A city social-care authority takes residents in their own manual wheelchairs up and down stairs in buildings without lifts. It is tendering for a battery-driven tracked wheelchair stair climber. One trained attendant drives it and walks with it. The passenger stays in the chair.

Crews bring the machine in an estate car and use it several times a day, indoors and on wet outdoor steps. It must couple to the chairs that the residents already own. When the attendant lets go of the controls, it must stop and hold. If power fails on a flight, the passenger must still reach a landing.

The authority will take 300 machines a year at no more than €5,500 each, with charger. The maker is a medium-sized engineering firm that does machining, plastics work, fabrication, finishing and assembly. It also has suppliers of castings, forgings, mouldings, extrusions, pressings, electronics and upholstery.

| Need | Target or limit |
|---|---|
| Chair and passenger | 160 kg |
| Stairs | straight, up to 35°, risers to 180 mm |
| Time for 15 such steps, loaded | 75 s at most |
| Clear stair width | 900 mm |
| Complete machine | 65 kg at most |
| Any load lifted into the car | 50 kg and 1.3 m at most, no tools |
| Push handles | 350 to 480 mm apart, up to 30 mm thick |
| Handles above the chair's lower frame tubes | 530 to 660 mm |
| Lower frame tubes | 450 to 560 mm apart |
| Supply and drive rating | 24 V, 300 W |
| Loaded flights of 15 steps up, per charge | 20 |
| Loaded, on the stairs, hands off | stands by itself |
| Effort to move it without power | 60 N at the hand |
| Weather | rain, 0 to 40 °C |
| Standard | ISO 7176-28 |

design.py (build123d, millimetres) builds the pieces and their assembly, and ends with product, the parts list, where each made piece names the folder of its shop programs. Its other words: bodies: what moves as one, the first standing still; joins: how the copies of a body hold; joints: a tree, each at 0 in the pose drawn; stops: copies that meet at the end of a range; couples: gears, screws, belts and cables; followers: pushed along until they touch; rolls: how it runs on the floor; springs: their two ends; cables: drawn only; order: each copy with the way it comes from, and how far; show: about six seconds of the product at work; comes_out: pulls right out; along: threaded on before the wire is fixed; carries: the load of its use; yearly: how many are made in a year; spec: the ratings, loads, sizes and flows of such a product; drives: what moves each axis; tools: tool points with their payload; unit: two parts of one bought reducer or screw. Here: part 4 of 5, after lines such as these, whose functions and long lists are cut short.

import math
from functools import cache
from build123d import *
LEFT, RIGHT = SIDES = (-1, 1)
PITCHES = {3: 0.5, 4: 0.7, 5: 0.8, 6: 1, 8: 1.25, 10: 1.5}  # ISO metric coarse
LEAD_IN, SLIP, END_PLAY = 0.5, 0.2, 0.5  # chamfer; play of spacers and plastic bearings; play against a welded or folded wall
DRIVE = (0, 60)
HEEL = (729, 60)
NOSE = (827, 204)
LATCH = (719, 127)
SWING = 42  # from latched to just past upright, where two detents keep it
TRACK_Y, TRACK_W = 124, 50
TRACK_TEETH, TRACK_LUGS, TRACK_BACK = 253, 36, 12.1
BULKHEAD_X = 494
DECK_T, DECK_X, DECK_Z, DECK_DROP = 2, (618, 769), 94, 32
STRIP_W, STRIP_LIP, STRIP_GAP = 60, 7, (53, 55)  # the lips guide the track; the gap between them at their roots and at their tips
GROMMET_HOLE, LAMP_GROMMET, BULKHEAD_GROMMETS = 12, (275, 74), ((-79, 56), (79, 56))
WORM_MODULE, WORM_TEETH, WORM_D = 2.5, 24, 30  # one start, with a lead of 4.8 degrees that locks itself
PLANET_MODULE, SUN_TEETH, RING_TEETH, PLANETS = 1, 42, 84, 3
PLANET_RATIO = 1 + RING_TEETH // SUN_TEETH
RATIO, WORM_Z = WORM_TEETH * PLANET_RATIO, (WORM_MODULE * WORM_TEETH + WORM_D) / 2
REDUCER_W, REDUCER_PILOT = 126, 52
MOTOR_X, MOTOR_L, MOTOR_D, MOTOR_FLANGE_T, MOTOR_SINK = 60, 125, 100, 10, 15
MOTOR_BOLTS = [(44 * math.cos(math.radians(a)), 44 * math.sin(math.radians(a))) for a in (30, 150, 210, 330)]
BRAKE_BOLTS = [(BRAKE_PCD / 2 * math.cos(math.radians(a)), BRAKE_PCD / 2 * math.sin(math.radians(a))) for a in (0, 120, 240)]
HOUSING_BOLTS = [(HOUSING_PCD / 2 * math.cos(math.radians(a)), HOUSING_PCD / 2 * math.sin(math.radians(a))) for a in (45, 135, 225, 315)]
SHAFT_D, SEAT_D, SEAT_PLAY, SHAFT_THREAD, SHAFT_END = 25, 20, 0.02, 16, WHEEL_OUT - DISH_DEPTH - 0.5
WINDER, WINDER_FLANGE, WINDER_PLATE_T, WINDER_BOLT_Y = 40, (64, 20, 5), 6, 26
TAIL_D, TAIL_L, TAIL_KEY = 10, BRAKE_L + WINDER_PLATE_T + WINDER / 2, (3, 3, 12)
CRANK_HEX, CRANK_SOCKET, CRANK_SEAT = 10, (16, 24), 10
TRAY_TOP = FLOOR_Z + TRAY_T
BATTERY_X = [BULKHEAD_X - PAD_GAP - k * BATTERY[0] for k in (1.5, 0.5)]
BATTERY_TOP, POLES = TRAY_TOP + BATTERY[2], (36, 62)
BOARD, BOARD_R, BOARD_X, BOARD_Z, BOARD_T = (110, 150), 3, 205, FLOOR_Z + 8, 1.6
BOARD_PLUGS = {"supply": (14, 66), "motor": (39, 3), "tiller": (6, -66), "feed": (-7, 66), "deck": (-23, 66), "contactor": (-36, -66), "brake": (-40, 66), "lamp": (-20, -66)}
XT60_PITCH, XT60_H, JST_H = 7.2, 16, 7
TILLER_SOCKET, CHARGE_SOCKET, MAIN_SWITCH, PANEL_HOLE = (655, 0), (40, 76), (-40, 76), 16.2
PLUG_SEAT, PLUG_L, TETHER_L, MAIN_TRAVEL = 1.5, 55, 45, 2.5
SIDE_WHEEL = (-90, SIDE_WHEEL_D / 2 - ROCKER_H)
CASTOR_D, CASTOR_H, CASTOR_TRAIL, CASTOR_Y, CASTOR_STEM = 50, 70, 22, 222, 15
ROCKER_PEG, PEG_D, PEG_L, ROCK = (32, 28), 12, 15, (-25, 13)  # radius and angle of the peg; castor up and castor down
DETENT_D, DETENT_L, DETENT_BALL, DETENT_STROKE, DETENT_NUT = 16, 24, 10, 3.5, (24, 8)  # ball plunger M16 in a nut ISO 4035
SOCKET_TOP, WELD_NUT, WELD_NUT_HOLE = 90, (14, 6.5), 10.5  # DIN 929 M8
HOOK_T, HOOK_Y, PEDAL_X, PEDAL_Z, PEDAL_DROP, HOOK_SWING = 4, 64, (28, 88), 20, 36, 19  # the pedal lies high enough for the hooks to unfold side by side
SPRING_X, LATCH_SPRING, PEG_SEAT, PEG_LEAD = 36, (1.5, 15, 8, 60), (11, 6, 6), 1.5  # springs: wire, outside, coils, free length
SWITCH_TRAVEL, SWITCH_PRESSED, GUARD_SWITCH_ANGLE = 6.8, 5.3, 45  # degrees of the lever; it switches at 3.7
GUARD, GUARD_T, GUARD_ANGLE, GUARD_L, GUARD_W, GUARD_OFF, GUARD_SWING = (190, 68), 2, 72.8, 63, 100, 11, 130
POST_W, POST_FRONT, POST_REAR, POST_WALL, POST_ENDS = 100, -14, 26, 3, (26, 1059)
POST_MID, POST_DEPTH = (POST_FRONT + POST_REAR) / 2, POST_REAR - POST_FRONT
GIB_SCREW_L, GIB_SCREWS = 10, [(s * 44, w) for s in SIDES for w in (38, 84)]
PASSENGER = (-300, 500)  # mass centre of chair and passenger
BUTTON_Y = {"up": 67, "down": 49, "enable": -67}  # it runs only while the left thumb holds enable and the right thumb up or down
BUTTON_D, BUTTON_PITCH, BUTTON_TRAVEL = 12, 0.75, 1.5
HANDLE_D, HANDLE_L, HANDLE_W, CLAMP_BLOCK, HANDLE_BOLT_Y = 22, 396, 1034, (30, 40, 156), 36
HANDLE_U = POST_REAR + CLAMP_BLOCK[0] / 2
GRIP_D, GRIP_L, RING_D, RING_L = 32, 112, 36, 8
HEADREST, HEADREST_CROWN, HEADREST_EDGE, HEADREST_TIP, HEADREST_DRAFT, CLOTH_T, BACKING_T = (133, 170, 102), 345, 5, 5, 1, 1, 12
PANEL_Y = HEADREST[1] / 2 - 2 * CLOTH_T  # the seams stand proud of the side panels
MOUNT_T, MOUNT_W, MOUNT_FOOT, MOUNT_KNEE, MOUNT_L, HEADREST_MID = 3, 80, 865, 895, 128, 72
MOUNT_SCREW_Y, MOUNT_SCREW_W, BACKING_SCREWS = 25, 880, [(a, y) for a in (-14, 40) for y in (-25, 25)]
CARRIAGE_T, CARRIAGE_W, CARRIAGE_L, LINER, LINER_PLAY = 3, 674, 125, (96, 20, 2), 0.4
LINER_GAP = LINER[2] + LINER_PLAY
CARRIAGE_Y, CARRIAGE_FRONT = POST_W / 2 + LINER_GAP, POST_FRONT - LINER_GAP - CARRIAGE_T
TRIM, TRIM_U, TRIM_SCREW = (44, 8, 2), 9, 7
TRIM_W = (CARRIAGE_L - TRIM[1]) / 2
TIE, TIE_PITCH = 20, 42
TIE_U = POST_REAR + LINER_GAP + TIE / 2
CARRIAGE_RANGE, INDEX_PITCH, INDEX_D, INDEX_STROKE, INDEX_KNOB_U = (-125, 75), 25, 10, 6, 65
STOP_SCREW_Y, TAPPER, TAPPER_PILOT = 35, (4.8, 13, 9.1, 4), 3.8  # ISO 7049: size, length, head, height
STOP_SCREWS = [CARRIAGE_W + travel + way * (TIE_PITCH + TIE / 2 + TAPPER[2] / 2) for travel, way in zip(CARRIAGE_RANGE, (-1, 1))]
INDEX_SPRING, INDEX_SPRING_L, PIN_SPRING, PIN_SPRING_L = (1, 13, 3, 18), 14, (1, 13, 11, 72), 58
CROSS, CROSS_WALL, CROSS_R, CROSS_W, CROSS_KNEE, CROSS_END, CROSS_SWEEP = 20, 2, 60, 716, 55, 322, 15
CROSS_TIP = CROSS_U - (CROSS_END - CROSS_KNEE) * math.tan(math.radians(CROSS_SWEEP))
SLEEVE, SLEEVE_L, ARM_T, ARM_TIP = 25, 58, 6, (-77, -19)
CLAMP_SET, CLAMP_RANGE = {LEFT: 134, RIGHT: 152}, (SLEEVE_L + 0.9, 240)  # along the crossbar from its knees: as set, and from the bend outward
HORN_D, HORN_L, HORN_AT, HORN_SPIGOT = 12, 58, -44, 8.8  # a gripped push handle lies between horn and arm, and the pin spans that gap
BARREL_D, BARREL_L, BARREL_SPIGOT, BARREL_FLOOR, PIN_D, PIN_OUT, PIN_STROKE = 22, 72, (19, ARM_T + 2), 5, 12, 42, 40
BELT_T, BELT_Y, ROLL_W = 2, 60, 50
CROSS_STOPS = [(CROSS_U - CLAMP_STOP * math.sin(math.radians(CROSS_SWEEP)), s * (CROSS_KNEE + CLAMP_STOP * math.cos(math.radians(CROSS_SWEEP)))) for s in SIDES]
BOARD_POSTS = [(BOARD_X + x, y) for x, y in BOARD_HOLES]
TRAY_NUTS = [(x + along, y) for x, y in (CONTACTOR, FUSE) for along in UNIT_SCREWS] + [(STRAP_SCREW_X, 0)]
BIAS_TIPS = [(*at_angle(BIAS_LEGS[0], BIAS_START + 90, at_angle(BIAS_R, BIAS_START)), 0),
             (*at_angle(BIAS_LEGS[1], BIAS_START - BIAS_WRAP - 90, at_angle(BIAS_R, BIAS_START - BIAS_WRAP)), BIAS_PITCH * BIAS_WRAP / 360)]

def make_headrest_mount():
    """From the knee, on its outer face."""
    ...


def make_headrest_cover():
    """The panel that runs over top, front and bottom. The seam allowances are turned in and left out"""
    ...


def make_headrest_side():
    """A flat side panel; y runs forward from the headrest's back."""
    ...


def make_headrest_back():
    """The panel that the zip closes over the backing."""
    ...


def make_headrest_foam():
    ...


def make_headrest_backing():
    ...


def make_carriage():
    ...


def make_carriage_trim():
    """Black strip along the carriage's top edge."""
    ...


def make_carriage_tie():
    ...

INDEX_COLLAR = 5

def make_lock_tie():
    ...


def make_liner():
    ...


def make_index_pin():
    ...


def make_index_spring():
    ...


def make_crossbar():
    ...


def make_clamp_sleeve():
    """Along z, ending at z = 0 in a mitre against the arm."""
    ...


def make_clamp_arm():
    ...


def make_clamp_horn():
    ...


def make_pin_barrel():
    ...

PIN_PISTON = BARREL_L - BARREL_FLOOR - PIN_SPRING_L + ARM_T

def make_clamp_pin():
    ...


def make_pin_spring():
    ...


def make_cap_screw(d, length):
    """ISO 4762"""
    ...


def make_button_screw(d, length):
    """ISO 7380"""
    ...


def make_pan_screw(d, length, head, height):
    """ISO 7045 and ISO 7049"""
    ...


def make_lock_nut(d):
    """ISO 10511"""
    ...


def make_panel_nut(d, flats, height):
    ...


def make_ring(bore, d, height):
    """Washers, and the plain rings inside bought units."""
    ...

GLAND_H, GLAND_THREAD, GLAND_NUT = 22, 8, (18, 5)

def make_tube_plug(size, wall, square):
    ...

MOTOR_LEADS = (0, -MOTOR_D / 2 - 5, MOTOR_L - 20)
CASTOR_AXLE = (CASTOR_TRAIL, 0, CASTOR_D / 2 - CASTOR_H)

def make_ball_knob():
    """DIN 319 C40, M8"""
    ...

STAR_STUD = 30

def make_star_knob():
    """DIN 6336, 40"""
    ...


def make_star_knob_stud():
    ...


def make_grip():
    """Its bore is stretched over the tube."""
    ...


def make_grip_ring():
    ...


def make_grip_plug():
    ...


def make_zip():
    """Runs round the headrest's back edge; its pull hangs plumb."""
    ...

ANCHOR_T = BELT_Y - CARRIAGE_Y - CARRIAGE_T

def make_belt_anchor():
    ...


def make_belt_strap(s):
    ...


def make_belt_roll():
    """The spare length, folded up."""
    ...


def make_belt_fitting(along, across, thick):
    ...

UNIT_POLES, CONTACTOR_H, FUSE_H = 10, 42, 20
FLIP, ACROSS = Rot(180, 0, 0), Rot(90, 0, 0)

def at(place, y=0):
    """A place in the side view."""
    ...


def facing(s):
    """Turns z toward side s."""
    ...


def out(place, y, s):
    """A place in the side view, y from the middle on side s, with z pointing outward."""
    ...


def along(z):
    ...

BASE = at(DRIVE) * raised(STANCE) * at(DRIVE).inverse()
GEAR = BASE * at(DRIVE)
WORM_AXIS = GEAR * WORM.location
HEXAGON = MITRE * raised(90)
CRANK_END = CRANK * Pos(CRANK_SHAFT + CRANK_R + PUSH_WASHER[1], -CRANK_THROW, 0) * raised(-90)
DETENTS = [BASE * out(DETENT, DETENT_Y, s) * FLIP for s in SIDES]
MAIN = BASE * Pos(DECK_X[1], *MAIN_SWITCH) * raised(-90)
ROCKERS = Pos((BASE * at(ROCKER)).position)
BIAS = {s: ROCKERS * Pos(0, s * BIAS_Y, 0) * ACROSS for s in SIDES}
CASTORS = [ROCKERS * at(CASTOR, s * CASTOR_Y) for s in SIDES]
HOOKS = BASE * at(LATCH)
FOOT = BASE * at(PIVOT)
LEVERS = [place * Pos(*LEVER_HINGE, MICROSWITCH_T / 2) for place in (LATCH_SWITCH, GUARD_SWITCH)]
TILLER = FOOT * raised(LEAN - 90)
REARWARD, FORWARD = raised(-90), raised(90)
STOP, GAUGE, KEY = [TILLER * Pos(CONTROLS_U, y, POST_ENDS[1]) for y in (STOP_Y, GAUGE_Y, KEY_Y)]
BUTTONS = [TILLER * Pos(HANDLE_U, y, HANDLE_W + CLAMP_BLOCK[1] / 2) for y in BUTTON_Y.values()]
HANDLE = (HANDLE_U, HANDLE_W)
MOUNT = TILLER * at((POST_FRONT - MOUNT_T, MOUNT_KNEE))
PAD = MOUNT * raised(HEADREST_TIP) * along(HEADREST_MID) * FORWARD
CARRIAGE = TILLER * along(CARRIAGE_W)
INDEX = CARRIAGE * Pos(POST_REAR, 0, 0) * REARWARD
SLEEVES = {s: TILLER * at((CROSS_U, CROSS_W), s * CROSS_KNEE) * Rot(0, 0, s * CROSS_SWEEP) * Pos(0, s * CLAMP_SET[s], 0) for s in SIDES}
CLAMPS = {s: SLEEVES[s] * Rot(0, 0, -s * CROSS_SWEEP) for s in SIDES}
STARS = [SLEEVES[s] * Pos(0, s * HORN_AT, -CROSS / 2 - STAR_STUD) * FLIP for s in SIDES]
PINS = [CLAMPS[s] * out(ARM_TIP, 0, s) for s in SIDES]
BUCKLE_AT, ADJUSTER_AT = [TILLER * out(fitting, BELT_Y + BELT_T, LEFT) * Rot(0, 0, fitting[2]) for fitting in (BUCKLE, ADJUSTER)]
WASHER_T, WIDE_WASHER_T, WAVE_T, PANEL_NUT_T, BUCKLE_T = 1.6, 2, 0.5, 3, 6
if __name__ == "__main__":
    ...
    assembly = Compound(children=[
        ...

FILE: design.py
        *[TILLER * Pos(POST_REAR + CLAMP_BLOCK[0], s * HANDLE_BOLT_Y, HANDLE_W) * REARWARD * make_cap_screw(6, 45) for s in SIDES],  # Handle screw
        *[TILLER * Pos(POST_REAR - POST_WALL, s * HANDLE_BOLT_Y, HANDLE_W) * FORWARD * make_lock_nut(6) for s in SIDES],  # Handle nut
        *[TILLER * out(HANDLE, HANDLE_L / 2 - RING_L - GRIP_L, s) * make_grip() for s in SIDES],  # Grip
        *[TILLER * out(HANDLE, HANDLE_L / 2 - RING_L, s) * make_grip_ring() for s in SIDES],  # Grip ring
        *[TILLER * out(HANDLE, HANDLE_L / 2, s) * make_grip_plug() for s in SIDES],  # Grip plug
        MOUNT * make_headrest_mount(),  # Headrest mount-1
        *[TILLER * Pos(POST_FRONT - MOUNT_T, s * MOUNT_SCREW_Y, MOUNT_SCREW_W) * FORWARD * make_pan_screw(*TAPPER) for s in SIDES],  # Mount screw
        PAD * along(CLOTH_T) * make_headrest_backing(),  # Headrest backing-1
        PAD * make_headrest_foam(),  # Headrest foam-1
        PAD * make_headrest_cover(),  # Headrest cover-1
        *[PAD * Pos(0, y, 0) * ACROSS * make_headrest_side() for y in (-PANEL_Y, PANEL_Y + CLOTH_T)],  # Headrest side
        PAD * make_headrest_back(),  # Headrest back-1
        *[PAD * Pos(a, y, -MOUNT_T) * FLIP * make_pan_screw(4.2, 13, 8, 3.5) for a, y in BACKING_SCREWS],  # Backing screw
        PAD * make_zip(),  # Zip-1
        # carriage and clamps
        CARRIAGE * make_carriage(),  # Carriage-1
        *[CARRIAGE * out((TRIM_U, TRIM_W), CARRIAGE_Y + CARRIAGE_T, s) * make_carriage_trim() for s in SIDES],  # Carriage trim
        *[CARRIAGE * out((TRIM_U + TRIM_SCREW, TRIM_W), CARRIAGE_Y + CARRIAGE_T + TRIM[2], s) * make_pan_screw(3, 6, 5.6, 2.4) for s in SIDES],  # Trim screw
        *[CARRIAGE * at((TIE_U, s * TIE_PITCH)) * ACROSS * make_carriage_tie() for s in SIDES],  # Carriage tie
        CARRIAGE * at((TIE_U, 0)) * ACROSS * make_lock_tie(),  # Lock tie-1
        *[CARRIAGE * place * make_liner() for place in (*[at((u, s * TIE_PITCH)) * REARWARD * Rot(0, 0, 90) for u in (POST_FRONT - LINER_GAP, POST_REAR + LINER_PLAY) for s in SIDES], *[out((POST_MID, 0), POST_W / 2 + LINER_PLAY, s) * Rot(0, 0, 90) for s in SIDES])],  # Liner
        *[CARRIAGE * out((TIE_U, k * TIE_PITCH), CARRIAGE_Y + CARRIAGE_T, s) * make_button_screw(6, 16) for s in SIDES for k in SIDES],  # Tie screw
        *[TILLER * Pos(POST_REAR, STOP_SCREW_Y, w) * REARWARD * make_pan_screw(*TAPPER) for w in STOP_SCREWS],  # Stop screw
        INDEX * make_index_pin(),  # Index pin-1
        INDEX * along(INDEX_COLLAR) * make_index_spring(),  # Index spring-1
        TILLER * along(CROSS_W) * make_crossbar(),  # Crossbar-1
        *[TILLER * Pos(u, y, CROSS_W + CROSS / 2) * make_pan_screw(*TAPPER) for u, y in CROSS_STOPS],  # Crossbar screw
        *[TILLER * at((CROSS_TIP, CROSS_W), s * CROSS_END) * Rot(0, 0, s * CROSS_SWEEP) * facing(s) * make_tube_plug(CROSS, CROSS_WALL, True) for s in SIDES],  # Crossbar plug
        *[SLEEVES[s] * facing(s) * make_clamp_sleeve() for s in SIDES],  # Clamp sleeve
        *[CLAMPS[s] * Pos(0, s * ARM_T / 2, 0) * make_clamp_arm() for s in SIDES],  # Clamp arm
        *[SLEEVES[s] * Pos(0, s * HORN_AT, SLEEVE / 2) * make_clamp_horn() for s in SIDES],  # Clamp horn
        *[SLEEVES[s] * Pos(0, s * HORN_AT, -SLEEVE / 2) * FLIP * make_panel_nut(8, 13, 6.8) for s in SIDES],  # Clamp nut
        *[place * make_star_knob() for place in STARS],  # Star knob
        *[place * make_star_knob_stud() for place in STARS],  # Star knob stud
        *[place * along(ARM_T) * make_pin_barrel() for place in PINS],  # Pin barrel
        *[place * make_clamp_pin() for place in PINS],  # Clamp pin
        *[place * along(PIN_PISTON) * make_pin_spring() for place in PINS],  # Pin spring
        *[place * make_ball_knob() for place in (*[pin * along(ARM_T + BARREL_L) for pin in PINS], INDEX * along(INDEX_KNOB_U - POST_REAR))],  # Ball knob
        # safety belt
        *[TILLER * Pos(0, s * (BELT_Y - ANCHOR_T / 2), 0) * make_belt_anchor() for s in SIDES],  # Belt anchor
        *[CARRIAGE * out((TIE_U, 0), BELT_Y, s) * make_ring(8.4, 16, WASHER_T) for s in SIDES],  # Belt washer
        *[CARRIAGE * out((TIE_U, 0), BELT_Y + WASHER_T, s) * make_button_screw(8, 25) for s in SIDES],  # Belt screw
        TILLER * make_belt_strap(LEFT),  # Belt strap left-1
        TILLER * make_belt_strap(RIGHT),  # Belt strap right-1
        TILLER * make_belt_roll(),  # Belt roll-1
        BUCKLE_AT * make_belt_fitting(26, 50, BUCKLE_T),  # Belt buckle-1
        BUCKLE_AT * Pos(7, 0, BUCKLE_T) * make_belt_fitting(6, 38, 2),  # Belt button-1
        ADJUSTER_AT * make_belt_fitting(13, 50, 4),  # Belt adjuster-1
    ])


# ---------------------------------------------------------------- the product


def spot(frame, x=0, y=0, z=0):
    return [round(v, 3) for v in (frame * Pos(x, y, z)).position]


def way(frame, x=0, y=0, z=1):
    return [round(v, 6) for v in (frame * Pos(x, y, z)).position - frame.position]


def many(name, last, first=1):
    return [f"{name}-{k}" for k in range(first, last + 1)]


def each(k, *names):
    return [f"{name}-{k}" for name in names]


def made(name, material, finish, **more):
    return {name: {"folder": name.lower().replace(" ", "_"), "material": material, "finish": finish, **more}}


def bought(name, finish, material, grams, **more):
    return {"bought": name, "finish": finish, "material": material, "grams": grams, **more}


def thread(d, start, end, male=False, pitch=None):
    return {"male": male, "d": d, "pitch": pitch or PITCHES[d], "from": list(start), "to": list(end)}


def barrel_thread(d, start, end, male=True):
    """The fine thread of a panel switch, lamp or socket, or of its nut."""
    return [thread(d, (0, 0, start), (0, 0, end), male, {BUTTON_D: BUTTON_PITCH, 16: 1}[d])]


def hinge(name, on, frame, axis=(0, 1, 0), **more):
    return {"name": name, "type": "hinge", "on": on, "moves": name, "at": spot(frame), "axis": way(frame, *axis), **more}


def slide(name, on, frame, axis, travel, **more):
    return {"name": name, "type": "slide", "on": on, "moves": name, "at": spot(frame), "axis": way(frame, *axis), "range": list(travel), **more}


def put(parts, direction=None, travel=40, **more):
    return {"put": [parts] if isinstance(parts, str) else parts, **({"from": direction, "travel": travel} if direction else {}), **more}


def put_sides(name, travel=40, count=1, first=1, inward=False):
    """The copies of the left side from the left, then those of the right from the right."""
    return [put(many(name, first + count * (k + 1) - 1, first + count * k), [0, -s if inward else s, 0], travel) for k, s in enumerate(SIDES)]


def cable(d, colour, *points):
    """Each point: the body, the frame that it is measured in, the place and the direction."""
    return {"d": d, "finish": colour + " plastic", "through": [[body, spot(frame, *place), way(frame, *heading)] for body, frame, place, heading in points]}


def wire(d, colour, *points):
    return cable(d, colour, *[("frame", BASE, place, heading) for place, heading in points])


STRONG = "structural steel S355"
STEEL, BRIGHT, ALLOY, SHEET_ALLOY, ACETAL = "mild steel S235", "steel C45", "aluminium 6061-T6", "aluminium 5052-H32", "acetal (POM)"
ZINC, SILVER, BLACK = "zinc steel", "#a4a6a9 paint", "#1e1e21 plastic"
BLUE, RED, LEATHER = "#1f4f96 plastic", "#c8322a plastic", "#222327 plastic"
REDUCER = f"worm and planetary reducer {RATIO}:1 (worm {WORM_TEETH}:1, module {WORM_MODULE}, centres {WORM_Z:g}, 55 N m; planets {PLANET_RATIO}:1), hollow output {SHAFT_D}, 150 N m"
DC_MOTOR = "permanent-magnet DC motor 24 V 300 W 1500 rpm, two shaft ends, long keyed tail"
SPRING_BRAKE = "spring-applied brake 2 N m, 24 V, bore 10, 76 x 32"
MITRE_BOX = f"mitre gearbox 1:1, size {WINDER}, flanged, hollow input {TAIL_D} with keyway, output hexagon {CRANK_HEX}, 6 N m, 2000 rpm"
DETENT_UNIT = "ball plunger M16 x 24, slot, steel, 50 to 110 N"
WHEEL = "wheel 75 x 32, polyurethane on nylon, plain bore 12, 100 kg"
SWIVEL = "swivel castor 50 x 24, polyamide wheel, stem M10 x 15, 100 kg"
STAR = "star knob 40, M8x30 stud, DIN 6336"
STOP_BUTTON = "emergency stop switch for a 16 mm hole, flat head 30, twist to release, 2 NC, 3 A"
PUSH_BUTTON = "panel push button 12 mm, momentary, raised, 2 A"
MAIN_BUTTON = "latching on-off push switch for a 16 mm hole, stainless, IP65, 3 A"
MICROSWITCH = "miniature basic switch 28 x 16 x 10 with long hinge lever 50 mm, 5 A 250 V, tabs 4.8"
KEY_SWITCH = "panel key switch 16 mm, 2 positions, maintained, changeover, 3 A"
RED_LAMP, GREEN_LAMP = [f"{colour} LED pilot lamp 24 V 0.4 W for a 12 mm hole" for colour in ("red", "green")]
HAND_GRIP = "handlebar grip for 22 mm tube, 122 long, with end collar and cap"
BELT = "lap safety belt, 48 mm webbing, with push-button buckle and two anchors"
HANDS = {1: "left", 2: "right"}
ABOVE, BELOW, AHEAD, BEHIND = way(BASE), way(BASE, z=-1), way(BASE, -1, 0, 0), way(BASE, 1, 0, 0)
POST_UP, POST_DOWN, POST_AHEAD, POST_BEHIND = way(TILLER), way(TILLER, z=-1), way(TILLER, -1, 0, 0), way(TILLER, 1, 0, 0)
NEAR, FAR = [0, LEFT, 0], [0, RIGHT, 0]
REDUCER_PARTS = [*each(1, "Reducer case", "Reducer worm", "Reducer wheel", "Reducer sun", "Reducer ring", "Reducer carrier", "Reducer front bearing", "Reducer input bearing", "Reducer input seal"),
                 *many("Reducer planet", PLANETS), *many("Reducer output bearing", 2), *many("Reducer output seal", 2)]
WINDER_PARTS = each(1, "Winder case", "Winder input", "Winder output")
BELT_PARTS = [*many("Belt anchor", 2), *each(1, "Belt strap left", "Belt strap right", "Belt roll", "Belt buckle", "Belt button", "Belt adjuster")]
IDLER_NAMES = [f"{hand} {place} idler" for place in ("heel", "nose") for hand in HANDS.values()]
SIDE_PLATES = {k: f"Side plate {hand}-1" for k, hand in HANDS.items()}
BIAS_SPRINGS = {k: f"Rocker spring {hand}-1" for k, hand in HANDS.items()}
X, Y, Z, NX, NY, NZ = (1, 0, 0), (0, 1, 0), (0, 0, 1), (-1, 0, 0), (0, -1, 0), (0, 0, -1)
POLE_Z, LEAD_Z, HEAVY = BATTERY_TOP + 4, BULKHEAD_GROMMETS[0][1], 4.2  # HEAVY: 4 mm2
SPLICE, DECK_SPLICE, COLLAR_ASIDE, LATCH_ASIDE = ("tiller", TILLER, (0, 0, 930), Z), ((675, *CHARGE_SOCKET), X), 20, 52


def pole(battery, s):
    return BATTERY_X[battery] + s * POLES[0], POLES[1], POLE_Z


def stud(unit, height, s):
    return unit[0] + s * UNIT_POLES, unit[1], TRAY_TOP + height + 8


def plug(name, height=JST_H, x=0, y=0):
    return (BOARD_X + BOARD_PLUGS[name][0] + x, BOARD_PLUGS[name][1] + y, BOARD_Z + BOARD_T + height), Z


def brush(s):
    return (MOTOR_X + MOTOR_LEADS[2], -s * MOTOR_LEADS[1], DRIVE[1] + WORM_Z), (0, -s, 0)


def to_deck(s):
    """Beside the batteries, through the bulkhead and under the deck's edge."""
    y = s * BULKHEAD_GROMMETS[1][0]
    return ((300, y + 2 * s, LEAD_Z), X), ((460, y + 2 * s, LEAD_Z), X), ((BULKHEAD_X, y, LEAD_Z), X), ((DECK_X[0], s * 45, LEAD_Z), X)


def button_lead(place, s):
    """Out of the post, along the inside of the handlebar on side s, and under its screw."""
    return cable(2.5, "black", SPLICE, ("tiller", TILLER, (12, s * 1.5, HANDLE_W - 14), Z), ("tiller", TILLER, (POST_REAR - 2, s * 1.5, HANDLE_W), X), ("tiller", TILLER, (POST_REAR + 4, s * 1.5, HANDLE_W), X),
                 ("tiller", TILLER, (HANDLE_U, s * 14, HANDLE_W - 3), (0, s, 0)), ("tiller", TILLER, (HANDLE_U, s * HANDLE_BOLT_Y, HANDLE_W - 6), (0, s, 0)), ("tiller", place, (2.5, 0, -23.5), (0, s, 0)))


def rocker_steps(k, s):
    side = [0, s, 0]
    return [{"group": f"{HANDS[k]} rocker", "steps": [
        put(f"Rocker-{k}"), put(each(k, "Rocker hub", "Rocker peg"), [0, -s, 0]), put(each(k, "Wheel stub", "Castor shelf"), side), put(f"Rocker bush-{k}", [0, -s, 0]), put(BIAS_SPRINGS[k], [0, -s, 0]),
        put(each(k, "Side wheel hub", "Side wheel tyre"), side), put(f"Stub washer-{k}", side), put(f"Stub screw-{k}", side),
        put(each(k, "Castor head", "Castor fork", "Castor wheel"), [0, 0, -1]), put(f"Castor nut-{k}", [0, 0, 1])]},
        put(f"@{HANDS[k]} rocker", side, 60), put(f"Rocker washer-{k}", side), put(f"Rocker screw-{k}", side)]


def side_steps(k, s):
    """A side plate is built up on the bench, pushed in sideways over its track, and lowered until the strip's lips straddle it."""
    side, inward, half = [0, s, 0], [0, -s, 0], lambda name, count: many(name, count * k, count * (k - 1) + 1)
    lamp = [put(many("Marker nut", 2), inward, 20), put("Marker plate-1", side), put(many("Marker screw", 2), side), put(each(1, "Side lamp bezel", "Side lamp lens"), side), put("Side lamp nut-1", inward, 25)]
    return [{"group": f"{HANDS[k]} side", "steps": [
        put(SIDE_PLATES[k]), put(half("Rail nut", 4), side, 20), put(half("Cover nut", 3), inward, 20), put(half("Strip nut", 4), ABOVE), put(f"Spring pin-{k}", side),
        put(f"Slide strip-{k}", BELOW), put(half("Strip screw", 4), BELOW), *(lamp if s == LEFT else [])]}, {"put": [f"@{HANDS[k]} side"], "path": [way(BASE, z=STRIP_LIP + END_PLAY), [0, 100 * s, 0]]}]


def wheel_steps(k, s):
    name = f"{HANDS[k]} drive wheel"
    return [{"group": name, "steps": [put(f"Drive wheel-{k}"), *put_sides("Wheel flange", 15, first=2 * k - 1)]}, put("@" + name, [0, s, 0], 70)]


def idler_steps(k):
    s = SIDES[(k - 1) % 2]
    return [put(f"Inner spacer-{k}", [0, s, 0], 70),
            {"group": IDLER_NAMES[k - 1], "steps": [put(f"Idler-{k}"), put(f"Bearing spacer-{k}", [0, s, 0], 60), *[put(each(2 * k - 1 + n, "Idler bearing inner", "Idler bearing outer"), [0, s * e, 0]) for n, e in enumerate(SIDES)]]},
            put("@" + IDLER_NAMES[k - 1], [0, s, 0], 70), put(f"Outer spacer-{k}", [0, s, 0])]


def clamp_steps(k, s):
    outward, name = way(SLEEVES[s], 0, s, 0), f"{HANDS[k]} clamp"
    return [{"group": name, "steps": [
        put(f"Clamp sleeve-{k}"), put(f"Clamp horn-{k}", POST_UP), put(f"Clamp nut-{k}", POST_DOWN), put(f"Clamp arm-{k}", [0, s, 0]), put(f"Pin barrel-{k}", [0, s, 0]),
        put(f"Pin spring-{k}", [0, -s, 0], 85), put(f"Clamp pin-{k}", [0, -s, 0], 105), put(f"Ball knob-{k}", [0, s, 0])]},
        put("@" + name, outward, 220), put(each(k, "Star knob", "Star knob stud"), POST_DOWN), put(f"Crossbar screw-{k}", POST_UP), put(f"Crossbar plug-{k}", outward)]


product = {
    "name": "Tracked wheelchair stair climber",
    "yearly": 300,
    "pieces": {
        **made("Tray", STEEL, ZINC), **made("Inner plate", STEEL, ZINC), **made("Bulkhead", STEEL, ZINC), **made("Deck", STEEL, ZINC),
        **made("Stop bar", STEEL, ZINC), **made("Tension lug", STRONG, ZINC), **made("Front loop", STRONG, ZINC), **made("Rear loop", STRONG, ZINC),
        **made("Spring peg", STEEL, ZINC), **made("Side plate left", STEEL, ZINC), **made("Side plate right", STEEL, ZINC),
        **made("Slide strip", "HDPE", BLACK), **made("Plate stay", BRIGHT, ZINC), **made("Marker plate", STEEL, ZINC),
        **made("Cover", SHEET_ALLOY, SILVER), **made("Hood", SHEET_ALLOY, SILVER), **made("Hood seal", "rubber EPDM", "black rubber"), **made("Terminal shield", "PC V0", BLACK),
        **made("Crank", STEEL, ZINC), **made("Crank socket", STEEL, ZINC), **made("Crank grip", ACETAL, BLACK), **made("Winder plate", STRONG, ZINC),
        **made("Bearing housing", ALLOY, "aluminium"), **made("Drive shaft", "alloy steel 42CrMo4", "steel"), **made("Drive spacer", BRIGHT, ZINC), **made("Drive wheel", ALLOY, "aluminium", set=True),
        **made("Heel axle", BRIGHT, ZINC), **made("Nose axle", BRIGHT, ZINC), **made("Pivot shaft", BRIGHT, ZINC),
        **made("Idler", ACETAL, BLACK), **made("Inner spacer", BRIGHT, ZINC), **made("Bearing spacer", BRIGHT, ZINC), **made("Outer spacer", STEEL, ZINC), **made("Roller", ACETAL, BLACK),
        **made("Rocker axle", BRIGHT, ZINC), **made("Rocker", STRONG, ZINC), **made("Rocker hub", STRONG, ZINC), **made("Rocker peg", STRONG, ZINC),
        **made("Wheel stub", STRONG, ZINC), **made("Castor shelf", STRONG, ZINC), **made("Rocker spring left", "spring steel", "steel"), **made("Rocker spring right", "spring steel", "steel"),
        **made("Latch", STRONG, ZINC), **made("Latch shaft", BRIGHT, ZINC), **made("Latch spring", "spring steel", "steel"), **made("Lock collar", BRIGHT, ZINC),
        **made("Battery pad", "foam", BLACK), **made("Battery strap", STEEL, ZINC), **made("Strap pad", "foam", BLACK), **made("Controller board", "FR4", "green plastic"),
        **made("Foot", STRONG, SILVER), **made("Foot front", STRONG, SILVER), **made("Foot rear", STRONG, SILVER), **made("Foot side", STRONG, SILVER), **made("Catch pin", STRONG, SILVER), **made("Guard", STRONG, SILVER), **made("Guard bar", STRONG, SILVER),
        **made("Post gib", STRONG, ZINC), **made("Post backing", STRONG, ZINC), **made("Rating plate", SHEET_ALLOY, "aluminium"),
        **made("Support bar", STRONG, SILVER), **made("Support ear", STRONG, SILVER), **made("Strap tab", STEEL, SILVER),
        **made("Post", "aluminium 6063-T6", "#b9bbbc paint"), **made("Head cap", STEEL, SILVER), **made("Handle block", ALLOY, SILVER), **made("Handlebar", STEEL, ZINC),
        **made("Headrest mount", STEEL, "black paint"), **made("Headrest backing", "plywood", "plywood"), **made("Headrest foam", "foam", "grey plastic"),
        **made("Headrest cover", "leather", LEATHER), **made("Headrest side", "leather", LEATHER), **made("Headrest back", "leather", LEATHER),
        **made("Carriage", STEEL, SILVER), **made("Carriage trim", "PET", BLACK), **made("Carriage tie", ALLOY, "aluminium"), **made("Lock tie", ALLOY, "aluminium"), **made("Liner", "PET", "white plastic"),
        **made("Index pin", BRIGHT, ZINC), **made("Index spring", "spring steel", "steel"), **made("Crossbar", STRONG, SILVER),
        **made("Clamp sleeve", STEEL, SILVER), **made("Clamp arm", STRONG, SILVER), **made("Clamp horn", STEEL, SILVER),
        **made("Pin barrel", STEEL, SILVER), **made("Clamp pin", BRIGHT, ZINC), **made("Pin spring", "spring steel", "steel"),
        **{name: {"bought": size, "finish": "steel" if size.startswith("BEARING") else ZINC} for size, names in {
            "CLINCH M4": ["Tray nut", "Strip nut", "Marker nut"], "CLINCH M5": ["Cover nut", "Cap nut"], "CLINCH M6": ["Rail nut"],
            "STANDOFF M3x8": ["Standoff"], "ISO10642 M4x12": ["Strip screw"], "ISO4017 M6x16": ["Stay bolt"], "ISO4017 M8x30": ["Post bolt"], "ISO4026 M8x10": ["Gib screw"],
            "ISO7380 M5x8": ["Cover screw", "Cap screw"], "TAPPING 4.8x13": ["Mount screw", "Stop screw", "Crossbar screw"], "ISO4017 M6x12": ["Rail screw"], "ISO7380 M6x12": ["Stub screw"],
            "ISO7380 M6x16": ["Stay screw", "Guard screw", "Tie screw"], "ISO7380 M8x16": ["Wheel screw", "Rocker screw", "Ear screw"],
            "ISO7380 M8x20": ["Axle screw"], "ISO7380 M8x25": ["Belt screw"], "ISO4762 M4x45": ["Brake screw"], "ISO4762 M5x10": ["Winder screw"], "ISO4762 M5x120": ["Motor screw"],
            "ISO4762 M6x45": ["Handle screw"], "ISO4017 M6x50": ["Tension screw"], "ISO7380 M6x40": ["Housing screw"], "ISO4762 M4x20": ["Collar screw"], "ISO4035 M16": ["Detent nut"],
            "ISO7045 M3x6": ["Board screw", "Trim screw"], "ISO7045 M3x20": ["Switch screw"], "ISO7045 M3x35": ["Guard switch screw"], "ISO7045 M4x8": ["Tray screw", "Marker screw"], "TAPPING 4.2x13": ["Backing screw"],
            "ISO10511 M3": ["Switch nut"], "ISO10511 M6": ["Guard nut", "Handle nut"], "ISO10511 M8": ["Post nut"], "DIN1587 M10": ["Castor nut"],
            "ISO7089 M8": ["Nose washer", "Post washer", "Belt washer"], "DIN137 M6": ["Guard washer"], "DIN6799 12": ["Latch clip"],
            "BEARING 6204": ["Drive bearing inner", "Drive bearing outer"], "BEARING 6202": ["Idler bearing inner", "Idler bearing outer"]}.items() for name in names},
        **{name: bought("large washer ISO7093 M8, 24 x 2, zinc steel", ZINC, "steel", 6) for name in ("Wheel washer", "Rocker washer")},
        "Clamp nut": {"bought": "ISO4032 M8", "finish": SILVER},
        "Stub washer": bought("large washer ISO7093 M6, 18 x 1.6, zinc steel", ZINC, "steel", 3),
        "Ear nut": bought("hexagon weld nut DIN 929 M8, steel", SILVER, "steel", 6, threads=[thread(8, (0, 0, -0.9), (0, 0, WELD_NUT[1]))]),
        "Spring pin": bought("slotted spring pin ISO 8752 3 x 10, heavy duty, 6.32 kN", "blackened steel", "spring steel", 0.326),
        "Main key": bought("DIN 6885 A key 8 x 7 x 40, C45", "steel", "steel", 17),
        "Wheel key": bought("DIN 6885 A key 6 x 6 x 32, C45", "steel", "steel", 9),
        "Detent body": bought(DETENT_UNIT, "blackened steel", "mild steel", 28.75, threads=[thread(DETENT_D, (0, 0, -DETENT_L), (0, 0, 0), True, 2)]), "Detent ball": bought(DETENT_UNIT, "steel", "hardened steel", 4.087),
        "Wheel flange": bought("flared pulley flange 87 x 70 x 1.5 for a 32-8M pulley, zinc steel", ZINC, "steel", 25),
        "Crank clip": bought("snap-in clip for 10 mm rod, push-in foot for a 5 mm hole, nylon", BLACK, "PA6", 1),
        "Guard switch spacer": bought("round spacer M3 x 12, bore 3.2, outside 6, nylon", "white plastic", "PA6", 0.3),
        "Rocker bush": bought("flanged composite bush 16 x 18 x 17", "bronze", "steel", 8),
        "Reducer case": bought(REDUCER, "aluminium", "aluminium", 800, threads=[*[thread(6, (x, s * REDUCER_W / 2, z), (x, s * (REDUCER_W / 2 - 16), z)) for s in SIDES for x, z in HOUSING_BOLTS],
                                                                                *[thread(5, (MOTOR_X, a, WORM_Z - b), (MOTOR_X - MOTOR_FLANGE_T, a, WORM_Z - b)) for a, b in MOTOR_BOLTS]]),
        "Reducer worm": bought(REDUCER, "steel", "steel", 280), "Reducer wheel": bought(REDUCER, "bronze", "bronze", 220), "Reducer sun": bought(REDUCER, "steel", "steel", 260),
        "Reducer planet": bought(REDUCER, "steel", "steel", 37), "Reducer ring": bought(REDUCER, "steel", "steel", 120), "Reducer carrier": bought(REDUCER, "steel", "steel", 620),
        "Reducer output bearing": bought(REDUCER, "steel", "steel", 75), "Reducer front bearing": bought(REDUCER, "steel", "steel", 37), "Reducer input bearing": bought(REDUCER, "steel", "steel", 69),
        "Reducer output seal": bought(REDUCER, "black rubber", "rubber NBR", 8), "Reducer input seal": bought(REDUCER, "black rubber", "rubber NBR", 6),
        "Winder case": bought(MITRE_BOX, "aluminium", "aluminium", 120), "Winder input": bought(MITRE_BOX, "steel", "steel", 36), "Winder output": bought(MITRE_BOX, "steel", "steel", 27),
        "Crank cap": bought("closed grommet, hole 22, for 1.5 mm sheet, grey", "#a4a6a9 plastic", "TPE", 1.2),
        "Crank washer": bought("push-on retaining washer for 10 mm rod, steel", ZINC, "steel", 0.7),
        "Crank grip cap": bought("domed push-on retainer for 10 mm rod, steel", "chrome", "steel", 2.3),
        "Motor stator": bought(DC_MOTOR, "black paint", "steel", 2300, threads=[thread(4, (x, y, MOTOR_L), (x, y, MOTOR_L - 11)) for x, y in BRAKE_BOLTS]),
        "Motor rotor": bought(DC_MOTOR, "steel", "steel", 1500),
        "Brake body": bought(SPRING_BRAKE, ZINC, "steel", 471), "Brake plate": bought(SPRING_BRAKE, "steel", "steel", 126), "Brake disc": bought(SPRING_BRAKE, "dark grey plastic", "aluminium", 53),
        "Track": bought(f"endless track belt HTD 8M, {TRACK_TEETH} teeth, {TRACK_W} wide, with {TRACK_LUGS} polyurethane lugs", BLUE, "rubber", 2050),
        "Side wheel hub": bought(WHEEL, "#e6e4da plastic", "PA6", 70), "Side wheel tyre": bought(WHEEL, BLUE, "TPU", 50),
        "Castor head": bought(SWIVEL, ZINC, "steel", 42, threads=[thread(10, (0, 0, 0), (0, 0, CASTOR_STEM), True)]),
        "Castor fork": bought(SWIVEL, ZINC, "steel", 58), "Castor wheel": bought(SWIVEL, "#7d8287 plastic", "PA6", 39),
        "Battery": bought("sealed lead-acid battery 12 V 12 Ah, 151 x 98 x 95, 6.3 mm tabs", BLACK, "ABS", 3700),
        "Contactor": bought("DC contactor relay 24 V coil, 1 NO 80 A, M5 studs", BLACK, "PA6", 130),
        "Fuse holder": bought("MIDI fuse holder with 40 A fuse, 32 V, M5 studs", BLACK, "PA6", 45),
        "Tiller socket": bought("circular connector M12 A, 8 pins, panel, rear mount, 30 V, 2 A, female, IP67", "chrome", "brass", 20,
                                threads=[thread(16, (0, 0, 0), (0, 0, 10), True, 1.5), thread(12, (0, 0, 1), (0, 0, 10), pitch=1)]),
        "Tiller socket nut": bought("panel nut M16 x 1.5, 19 across flats", "chrome", "brass", 3, threads=[thread(16, (0, 0, 0), (0, 0, PANEL_NUT_T), pitch=1.5)]),
        "Socket cap": bought("sealing cap with tether for an M12 panel socket, IP67", "black rubber", "TPE", 2),

        "Charge socket": bought("GX aviation connector, 16 mm panel socket, 3 pins, 125 V, 7 A", "chrome", "zinc", 10, threads=barrel_thread(16, 0, 11.5)),
        "Socket nut": bought("panel nut M16 x 1, 19 across flats", "chrome", "brass", 3, threads=barrel_thread(16, 0, PANEL_NUT_T, False)),
        "Tiller plug": bought("circular cable plug M12 A, 8 pins, straight, 30 V, 2 A, IP67", BLACK, "PA6", 23, threads=[thread(12, (0, 0, 0), (0, 0, 8.5), True, 1)]),
        "Main switch body": bought(MAIN_BUTTON, "stainless steel", "stainless steel 304", 13.7, threads=barrel_thread(16, 0, -15)), "Main switch button": bought(MAIN_BUTTON, "stainless steel", "stainless steel 304", 2.3),
        "Bulkhead grommet": bought("open grommet, hole 12, bore 8, for 1.5 mm sheet", "black rubber", "rubber", 1),
        "Lamp grommet": bought("open grommet, hole 12, bore 8, for 3 mm sheet", "black rubber", "rubber", 1),
        "Lead bush": bought("push-in cable bush for a 10 mm hole, bore 8, 9 long, nylon", BLACK, "PA6", 0.4),
        "Cable gland": {"bought": "GLAND M12", "finish": BLACK},
        "Gland nut": bought("gland locknut M12 x 1.5, 18 across flats, nylon", BLACK, "PA6", 1, threads=[thread(12, (0, 0, 0), (0, 0, GLAND_NUT[1]), pitch=1.5)]),
        **{f"{name} {part}": piece for name, lamp, colour in (("Side lamp", RED_LAMP, "#f0281e plastic"), ("Charge lamp", GREEN_LAMP, "green plastic")) for part, piece in (
            ("bezel", bought(lamp, "chrome", "brass", 9, threads=barrel_thread(12, 0, -14))), ("lens", bought(lamp, colour, "PC", 1)),
            ("nut", bought("panel nut M12 x 0.75, 14 across flats", "chrome", "brass", 1.4, threads=barrel_thread(12, 0, PANEL_NUT_T, False))))},
        **{name + part: piece for name in ("Latch switch", "Guard switch") for part, piece in (("", bought(MICROSWITCH, BLACK, "pbt", 6.1)), (" lever", bought(MICROSWITCH, "stainless steel", "stainless steel 304", 1)))},
        "Stop button body": bought(STOP_BUTTON, BLACK, "PA6", 10, threads=barrel_thread(16, 0, -9.5)), "Stop button head": bought(STOP_BUTTON, RED, "PA6", 8),
        "Key switch body": bought(KEY_SWITCH, "chrome", "zinc", 18, threads=barrel_thread(16, 0, -15)), "Key switch key": bought(KEY_SWITCH, "chrome", "brass", 6),
        "Travel button body": bought(PUSH_BUTTON, "stainless steel", "stainless steel 304", 5, threads=barrel_thread(BUTTON_D, 0, -12)), "Travel button": bought(PUSH_BUTTON, "stainless steel", "stainless steel 304", 0.8),
        **{name: bought("panel nut M16 x 1, 19 across flats", "chrome", "brass", 3, threads=barrel_thread(16, 0, PANEL_NUT_T, False)) for name in ("Stop button nut", "Key switch nut", "Main switch nut")},
        "Support plug": bought("ribbed insert for round tube 25 x 4", BLACK, "LDPE", 3), "Crossbar plug": bought("ribbed insert for square tube 20 x 20 x 2", BLACK, "LDPE", 2),
        "Grip": bought(HAND_GRIP, "black rubber", "TPE", 50), "Grip ring": bought(HAND_GRIP, BLUE, "PP", 6), "Grip plug": bought(HAND_GRIP, BLACK, "PP", 4),
        "Zip": bought("nylon zip size 5, 600 long", BLACK, "fabric", 10),
        "Ball knob": bought("ball knob 40 mm, M8, black", BLACK, "bakelite", 45, threads=[thread(8, (0, 0, 0), (0, 0, 15.5))]),
        "Star knob": bought(STAR, BLACK, "PA6", 14), "Star knob stud": bought(STAR, ZINC, "steel", 19, threads=[thread(8, (0, 0, 0), (0, 0, -STAR_STUD), True)]),
        "Belt anchor": bought(BELT, BLACK, "steel", 35), "Belt strap left": bought(BELT, "#22232a plastic", "fabric", 25), "Belt strap right": bought(BELT, "#22232a plastic", "fabric", 25),
        "Belt roll": bought(BELT, "#2c2d32 plastic", "fabric", 110), "Belt buckle": bought(BELT, BLACK, "steel", 60), "Belt button": bought(BELT, "#e0482a plastic", "ABS", 1),
        "Belt adjuster": bought(BELT, "#55565e plastic", "acetal (POM)", 4),
    },
    "bodies": {
        "frame": [],
        "drive": [*each(1, "Drive shaft", "Main key", "Reducer carrier"), *many("Reducer planet", PLANETS), *many("Wheel flange", 4),
                  *[c for k in HANDS for c in each(k, "Drive bearing inner", "Drive spacer", "Wheel key", "Drive wheel", "Wheel washer", "Wheel screw")]],
        "worm wheel": each(1, "Reducer wheel", "Reducer sun"),
        "motor": each(1, "Motor rotor", "Reducer worm", "Brake disc", "Winder input"),
        "winder": ["Winder output-1"], "crank grip": ["Crank grip-1"], "main switch": ["Main switch button-1"],
        **{name: [f"Idler-{k}", *many("Idler bearing outer", 2 * k, 2 * k - 1)] for k, name in enumerate(IDLER_NAMES, 1)},
        **{f"{hand} {name}": each(k, *parts) for k, hand in HANDS.items() for name, parts in {
            "roller": ["Roller"], "detent": ["Detent ball"], "rocker": ["Rocker", "Rocker hub", "Rocker bush", "Rocker peg", "Wheel stub", "Castor shelf", "Stub washer", "Stub screw", "Castor head", "Castor nut"],
            "side wheel": ["Side wheel hub", "Side wheel tyre"], "castor": ["Castor fork"], "castor wheel": ["Castor wheel"],
            "clamp": ["Clamp sleeve", "Clamp arm", "Clamp horn", "Clamp nut", "Pin barrel", "Pin spring"], "clamp pin": ["Clamp pin", "Ball knob"], "star knob": ["Star knob", "Star knob stud"]}.items()},
        "latch": ["Latch-1", "Spring peg-2"],
        "tiller": [*each(1, "Foot", "Foot front", "Foot rear", "Rating plate", "Catch pin", "Latch switch", "Guard switch", "Support bar", "Post", "Post gib", "Post backing", "Cable gland", "Gland nut", "Head cap", "Stop button body", "Stop button nut",
                         "Charge lamp bezel", "Charge lamp lens", "Charge lamp nut", "Key switch body", "Key switch nut", "Handle block", "Handlebar", "Lead bush",
                         "Headrest mount", "Headrest backing", "Headrest foam", "Headrest cover", "Headrest back", "Zip"),
                   *[c for k in HANDS for c in each(k, "Foot side", "Switch screw", "Guard switch screw", "Guard switch spacer", "Guard washer", "Guard screw", "Guard nut", "Support ear", "Strap tab", "Support plug", "Post bolt", "Post nut",
                                                    "Post washer", "Headrest side", "Handle screw", "Handle nut", "Grip", "Grip ring", "Grip plug", "Mount screw", "Stop screw")],
                   *[c for name in ("Switch nut", "Ear screw", "Ear nut", "Cap screw", "Cap nut", "Backing screw", "Gib screw") for c in many(name, 4)], *many("Travel button body", len(BUTTON_Y))],
        "guard": each(1, "Guard", "Guard bar"), "latch switch": ["Latch switch lever-1"], "guard switch": ["Guard switch lever-1"],
        "stop button": ["Stop button head-1"], "key": ["Key switch key-1"], **{f"{name} button": [f"Travel button-{k}"] for k, name in enumerate(BUTTON_Y, 1)},
        "carriage": [*each(1, "Carriage", "Lock tie", "Crossbar", "Index spring"), *many("Liner", 6), *many("Tie screw", 4),
                     *[c for k in HANDS for c in each(k, "Carriage tie", "Carriage trim", "Trim screw", "Crossbar plug", "Crossbar screw", "Belt washer", "Belt screw")], *BELT_PARTS],
        "index pin": ["Index pin-1", "Ball knob-3"],
    },
    "joins": [
        *[[f"Inner plate-{k}", other, "weld"] for k in HANDS for other in (*each(1, "Tray", "Bulkhead", "Deck", "Stop bar", "Front loop", "Rear loop"), *each(k, "Tension lug", "Detent nut"))],
        *[[a, b, "weld"] for a, b in (("Bulkhead-1", "Tray-1"), ("Spring peg-1", "Deck-1"), ("Spring peg-2", "Latch-1"), ("Hood-1", "Cover-1"), ("Crossbar-1", "Carriage-1"), ("Guard bar-1", "Guard-1"), ("Crank socket-1", "Crank-1"))],
        *[["Foot-1", other, "weld"] for other in (*each(1, "Foot front", "Foot rear", "Catch pin"), *many("Ear nut", 4))],
        *[[side, wall, "weld"] for side in many("Foot side", 2) for wall in each(1, "Foot front", "Foot rear")],
        *[["Support bar-1", other, "weld"] for k in HANDS for other in each(k, "Support ear", "Strap tab")],
        *[[f"Rocker-{k}", other, "weld"] for k in HANDS for other in each(k, "Rocker hub", "Rocker peg", "Wheel stub", "Castor shelf")],
        *[[f"Clamp sleeve-{k}", other, "weld"] for k in HANDS for other in each(k, "Clamp arm", "Clamp horn", "Clamp nut")],
        *[[*each(k, "Clamp arm", "Pin barrel"), "weld"] for k in HANDS],
        *[[other, "Tray-1", "press"] for other in (*many("Tray nut", len(TRAY_NUTS)), *many("Standoff", len(BOARD_POSTS)))],
        *[[f"{name}-{n + 1}", SIDE_PLATES[n // count + 1], "press"] for name, count in (("Rail nut", 4), ("Strip nut", 4), ("Cover nut", 3), ("Spring pin", 1)) for n in range(2 * count)],
        *[[nut, SIDE_PLATES[1], "press"] for nut in many("Marker nut", 2)], *[[nut, "Head cap-1", "press"] for nut in many("Cap nut", 4)],
        *[[f"Idler bearing outer-{k}", f"Idler-{(k + 1) // 2}", "press"] for k in range(1, 9)],
        *[[*pair, "press"] for k in HANDS for pair in (each(k, "Rocker bush", "Rocker hub"), (f"Drive bearing inner-{k}", "Drive shaft-1"),
                                                       (f"Support plug-{k}", "Support bar-1"), (f"Crossbar plug-{k}", "Crossbar-1"), *[(part, "Handlebar-1") for part in each(k, "Grip", "Grip ring", "Grip plug")])],
        ["Crank washer-1", "Crank-1", "press"], ["Crank grip cap-1", "Crank-1", "press"], ["Socket cap-1", "Tiller socket-1", "press"], *[[f"Drive wheel-{(k + 1) // 2}", f"Wheel flange-{k}", "stake"] for k in range(1, 5)], ["Lead bush-1", "Post-1", "press"],
        # medium-strength thread locker, which a key undoes
        *[[screw, shaft, "glue"] for k in HANDS for screw, shaft in (
            (f"Wheel screw-{k}", "Drive shaft-1"), (f"Rocker screw-{k}", "Rocker axle-1"), (f"Belt screw-{k}", "Lock tie-1"), each(k, "Stub screw", "Wheel stub"), each(k, "Ball knob", "Clamp pin"),
            each(k, "Detent body", "Detent nut"), each(k, "Castor nut", "Castor head"), (f"Winder screw-{k}", "Winder plate-1"), (f"Collar screw-{k}", "Pivot shaft-1"),
            each(k, "Stay screw", "Plate stay"), each(k, "Stay bolt", "Plate stay"), (f"Axle screw-{k}", "Heel axle-1"), (f"Axle screw-{k + 2}", "Pivot shaft-1"), (f"Axle screw-{k + 4}", "Nose axle-1"),
            (f"Tie screw-{k}", f"Carriage tie-{k}"), (f"Tie screw-{k + 2}", f"Carriage tie-{k}"))],
        *[[f"Ear screw-{k}", f"Ear nut-{k}", "glue"] for k in range(1, 5)], *[[screw, "Reducer case-1", "glue"] for screw in many("Housing screw", 8)], ["Ball knob-3", "Index pin-1", "glue"],
        *[[screw, "Foot rear-1", "glue"] for screw in many("Gib screw", len(GIB_SCREWS))],
        ["Crank cap-1", "Cover-1", "snap"], ["Lamp grommet-1", "Inner plate-1", "snap"], *[[grommet, "Bulkhead-1", "snap"] for grommet in many("Bulkhead grommet", 2)],
        *[[clip, "Latch shaft-1", "snap"] for clip in many("Latch clip", 4)], *[[clip, other, "snap"] for clip in many("Crank clip", 2) for other in each(1, "Cover", "Crank")],
        *[[seal, other, "glue"] for seal in many("Hood seal", 2) for other in each(1, "Hood", "Cover")], ["Terminal shield-1", "Cover-1", "glue"], ["Rating plate-1", "Foot front-1", "glue"],
        *[[f"Battery pad-{k}", wall, "glue"] for k, wall in enumerate((*many("Inner plate", 2), "Bulkhead-1"), 1)], ["Strap pad-1", "Battery strap-1", "glue"],
        *[[f"Liner-{k}", back, "glue"] for k, back in enumerate(("Carriage-1", "Carriage-1", *many("Carriage tie", 2), "Carriage-1", "Carriage-1"), 1)],
        ["Headrest foam-1", "Headrest backing-1", "glue"], ["Headrest cover-1", "Headrest foam-1", "glue"],
        *[[side, other, "sew"] for side in many("Headrest side", 2) for other in each(1, "Headrest cover", "Zip")], *[["Zip-1", panel, "sew"] for panel in each(1, "Headrest cover", "Headrest back")],
    ],
    "joints": [
        hinge("drive", "frame", GEAR),
        hinge("worm wheel", "frame", GEAR),
        hinge("motor", "frame", WORM_AXIS, Z),
        hinge("winder", "frame", HEXAGON, Z),
        hinge("crank grip", "frame", CRANK_END, Z),
        slide("main switch", "frame", MAIN, NZ, (0, MAIN_TRAVEL)),
        *[hinge(name, "frame", BASE * at(place)) for name, place in zip(IDLER_NAMES, (HEEL, HEEL, NOSE, NOSE))],  # the nose axle also moves in its slots when the tracks are tensioned
        hinge("latch", "frame", HOOKS, range=[0, HOOK_SWING]),
        hinge("tiller", "frame", FOOT, NY, range=[0, SWING], after={"latch": HOOK_SWING}, holds_by=["Latch-1", "Catch pin-1"]),  # upright, the detents hold it, and it lifts off the collars' flats
        hinge("guard", "tiller", FOOT * at(GUARD), range=[0, GUARD_SWING], holds_by=["Guard washer-1", "Guard-1"]),
        hinge("latch switch", "tiller", LEVERS[0], NZ, range=[-SWITCH_PRESSED, round(SWITCH_TRAVEL - SWITCH_PRESSED, 1)]),
        hinge("guard switch", "tiller", LEVERS[1], NZ, range=[0, SWITCH_TRAVEL]),
        slide("stop button", "tiller", STOP, NZ, (0, 4)),  # it also twists to release
        hinge("key", "tiller", KEY, NZ, range=[0, 90]),
        *[slide(f"{name} button", "tiller", place, NZ, (0, BUTTON_TRAVEL)) for name, place in zip(BUTTON_Y, BUTTONS)],
        slide("carriage", "tiller", CARRIAGE, Z, CARRIAGE_RANGE, after={"index pin": INDEX_STROKE}, holds_by=["Index pin-1", "Post-1"]),
        slide("index pin", "carriage", INDEX, Z, (0, INDEX_STROKE)),
        *[joint for (k, hand), s in zip(HANDS.items(), SIDES) for joint in (
            hinge(f"{hand} roller", "frame", FOOT),
            slide(f"{hand} detent", "frame", DETENTS[k - 1], NZ, (0, DETENT_STROKE)),
            hinge(f"{hand} rocker", "frame", ROCKERS, range=list(ROCK), holds_by="load"),  # the floor holds it level; on stairs its spring lifts the castor, and each step's edge lifts the wheel
            hinge(f"{hand} side wheel", f"{hand} rocker", ROCKERS * at(SIDE_WHEEL)),
            hinge(f"{hand} castor", f"{hand} rocker", CASTORS[k - 1], Z),
            hinge(f"{hand} castor wheel", f"{hand} castor", CASTORS[k - 1] * Pos(*CASTOR_AXLE)),
            slide(f"{hand} clamp", "carriage", SLEEVES[s], (0, s, 0), [end - CLAMP_SET[s] for end in CLAMP_RANGE], after={f"{hand} star knob": 360}, holds_by=[f"Star knob stud-{k}", "Crossbar-1"]),
            {**hinge(f"{hand} star knob", f"{hand} clamp", STARS[k - 1], Z, range=[0, 9 * 360]), "type": "screw", "pitch": PITCHES[8], "comes_out": True},
            slide(f"{hand} clamp pin", f"{hand} clamp", PINS[k - 1], Z, (0, PIN_STROKE)))],
    ],
    "stops": [{"joint": joint, "at": value, "between": pair} for joint, value, pair in (
        ("latch", 0, ["Latch-1", "Deck-1"]), ("latch", HOOK_SWING, ["Latch-1", "Deck-1"]),
        ("tiller", 0, ["Foot-1", "Latch shaft-1"]), ("tiller", SWING, ["Foot-1", "Stop bar-1"]),
        ("guard", 0, ["Guard-1", "Foot-1"]), ("guard", GUARD_SWING, ["Guard-1", "Catch pin-1"]),
        *[("carriage", CARRIAGE_RANGE[k - 1], each(k, "Carriage tie", "Stop screw")) for k in HANDS],
        ("index pin", 0, ["Index pin-1", "Post-1"]), ("index pin", INDEX_STROKE, ["Index pin-1", "Lock tie-1"]),
        *[stop for k, hand in HANDS.items() for stop in (
            *[(f"{hand} rocker", end, [f"Rocker peg-{k}", SIDE_PLATES[k]]) for end in ROCK],
            (f"{hand} clamp", CLAMP_RANGE[0] - CLAMP_SET[SIDES[k - 1]], [f"Clamp sleeve-{k}", "Crossbar-1"]), (f"{hand} clamp", CLAMP_RANGE[1] - CLAMP_SET[SIDES[k - 1]], each(k, "Clamp arm", "Crossbar screw")),
            (f"{hand} clamp pin", 0, each(k, "Ball knob", "Pin barrel")), (f"{hand} clamp pin", PIN_STROKE, each(k, "Clamp pin", "Pin barrel")))])],
    "couples": [
        {"follows": "worm wheel", "drive": "drive", "ratio": PLANET_RATIO, "between": ["Reducer sun-1", "Reducer planet-1"], "unit": True},
        {"follows": "motor", "drive": "worm wheel", "ratio": WORM_TEETH, "between": ["Reducer worm-1", "Reducer wheel-1"], "unit": True},
        {"follows": "winder", "drive": "motor", "ratio": 1, "between": ["Winder output-1", "Winder input-1"], "unit": True},
        *[{"follows": name, "drive": "drive", "between": [f"Idler-{k + 1}", f"Drive wheel-{k % 2 + 1}"], "belt": f"Track-{k % 2 + 1}"} for k, name in enumerate(IDLER_NAMES)],
        *[{"follows": f"{hand} roller", "drive": "drive", "between": each(k, "Roller", "Drive wheel"), "belt": f"Track-{k}", "crossed": True} for k, hand in HANDS.items()],
    ],
    "followers": [{"joint": joint, "between": pair, "toward": -1} for joint, pair in (
        ("latch switch", ["Latch switch lever-1", "Latch-1"]), ("guard switch", ["Guard switch lever-1", "Guard bar-1"]), *[(f"{hand} detent", [f"Detent ball-{k}", "Foot-1"]) for k, hand in HANDS.items()])],
    "drives": [{"joint": "drive", "by": ["Motor stator-1", "Motor rotor-1"], "rated": 75, "peak": 150, "speed": 125, "brake": True}],
    "tools": [{"on": "Support bar-1", "at": spot(TILLER, PASSENGER[0], 0, PASSENGER[1]), "payload_kg": 160}],  # the chair rests on both ends of the bar, and leans in the clamps
    # The tracks drive it along, and on a level floor the rockers' wheels only follow
    "rolls": {"along": [1, 0, 0], "wheels": [[f"{hand} {wheel}", f"{tyre}-{k}"] for k, hand in HANDS.items() for wheel, tyre in (("side wheel", "Side wheel tyre"), ("castor wheel", "Castor wheel"))]},
    "springs": [
        {"copy": "Latch spring-1", "from": ["frame", spot(BASE, LATCH[0] + SPRING_X, 0, DECK_Z)], "to": ["latch", spot(HOOKS, SPRING_X, 0, PEDAL_Z - HOOK_T)]},
        *[{"copy": BIAS_SPRINGS[k], "from": ["frame", spot(BIAS[s], *BIAS_TIPS[0])], "to": [f"{HANDS[k]} rocker", spot(BIAS[s], *BIAS_TIPS[1][:2], -s * BIAS_TIPS[1][2])]} for k, s in zip(HANDS, SIDES)],
        {"copy": "Index spring-1", "from": ["carriage", spot(INDEX, z=INDEX_COLLAR + INDEX_SPRING_L)], "to": ["index pin", spot(INDEX, z=INDEX_COLLAR)]},
        *[{"copy": f"Pin spring-{k}", "from": [f"{hand} clamp", spot(PINS[k - 1], z=PIN_PISTON + PIN_SPRING_L)], "to": [f"{hand} clamp pin", spot(PINS[k - 1], z=PIN_PISTON)]} for k, hand in HANDS.items()],
    ],
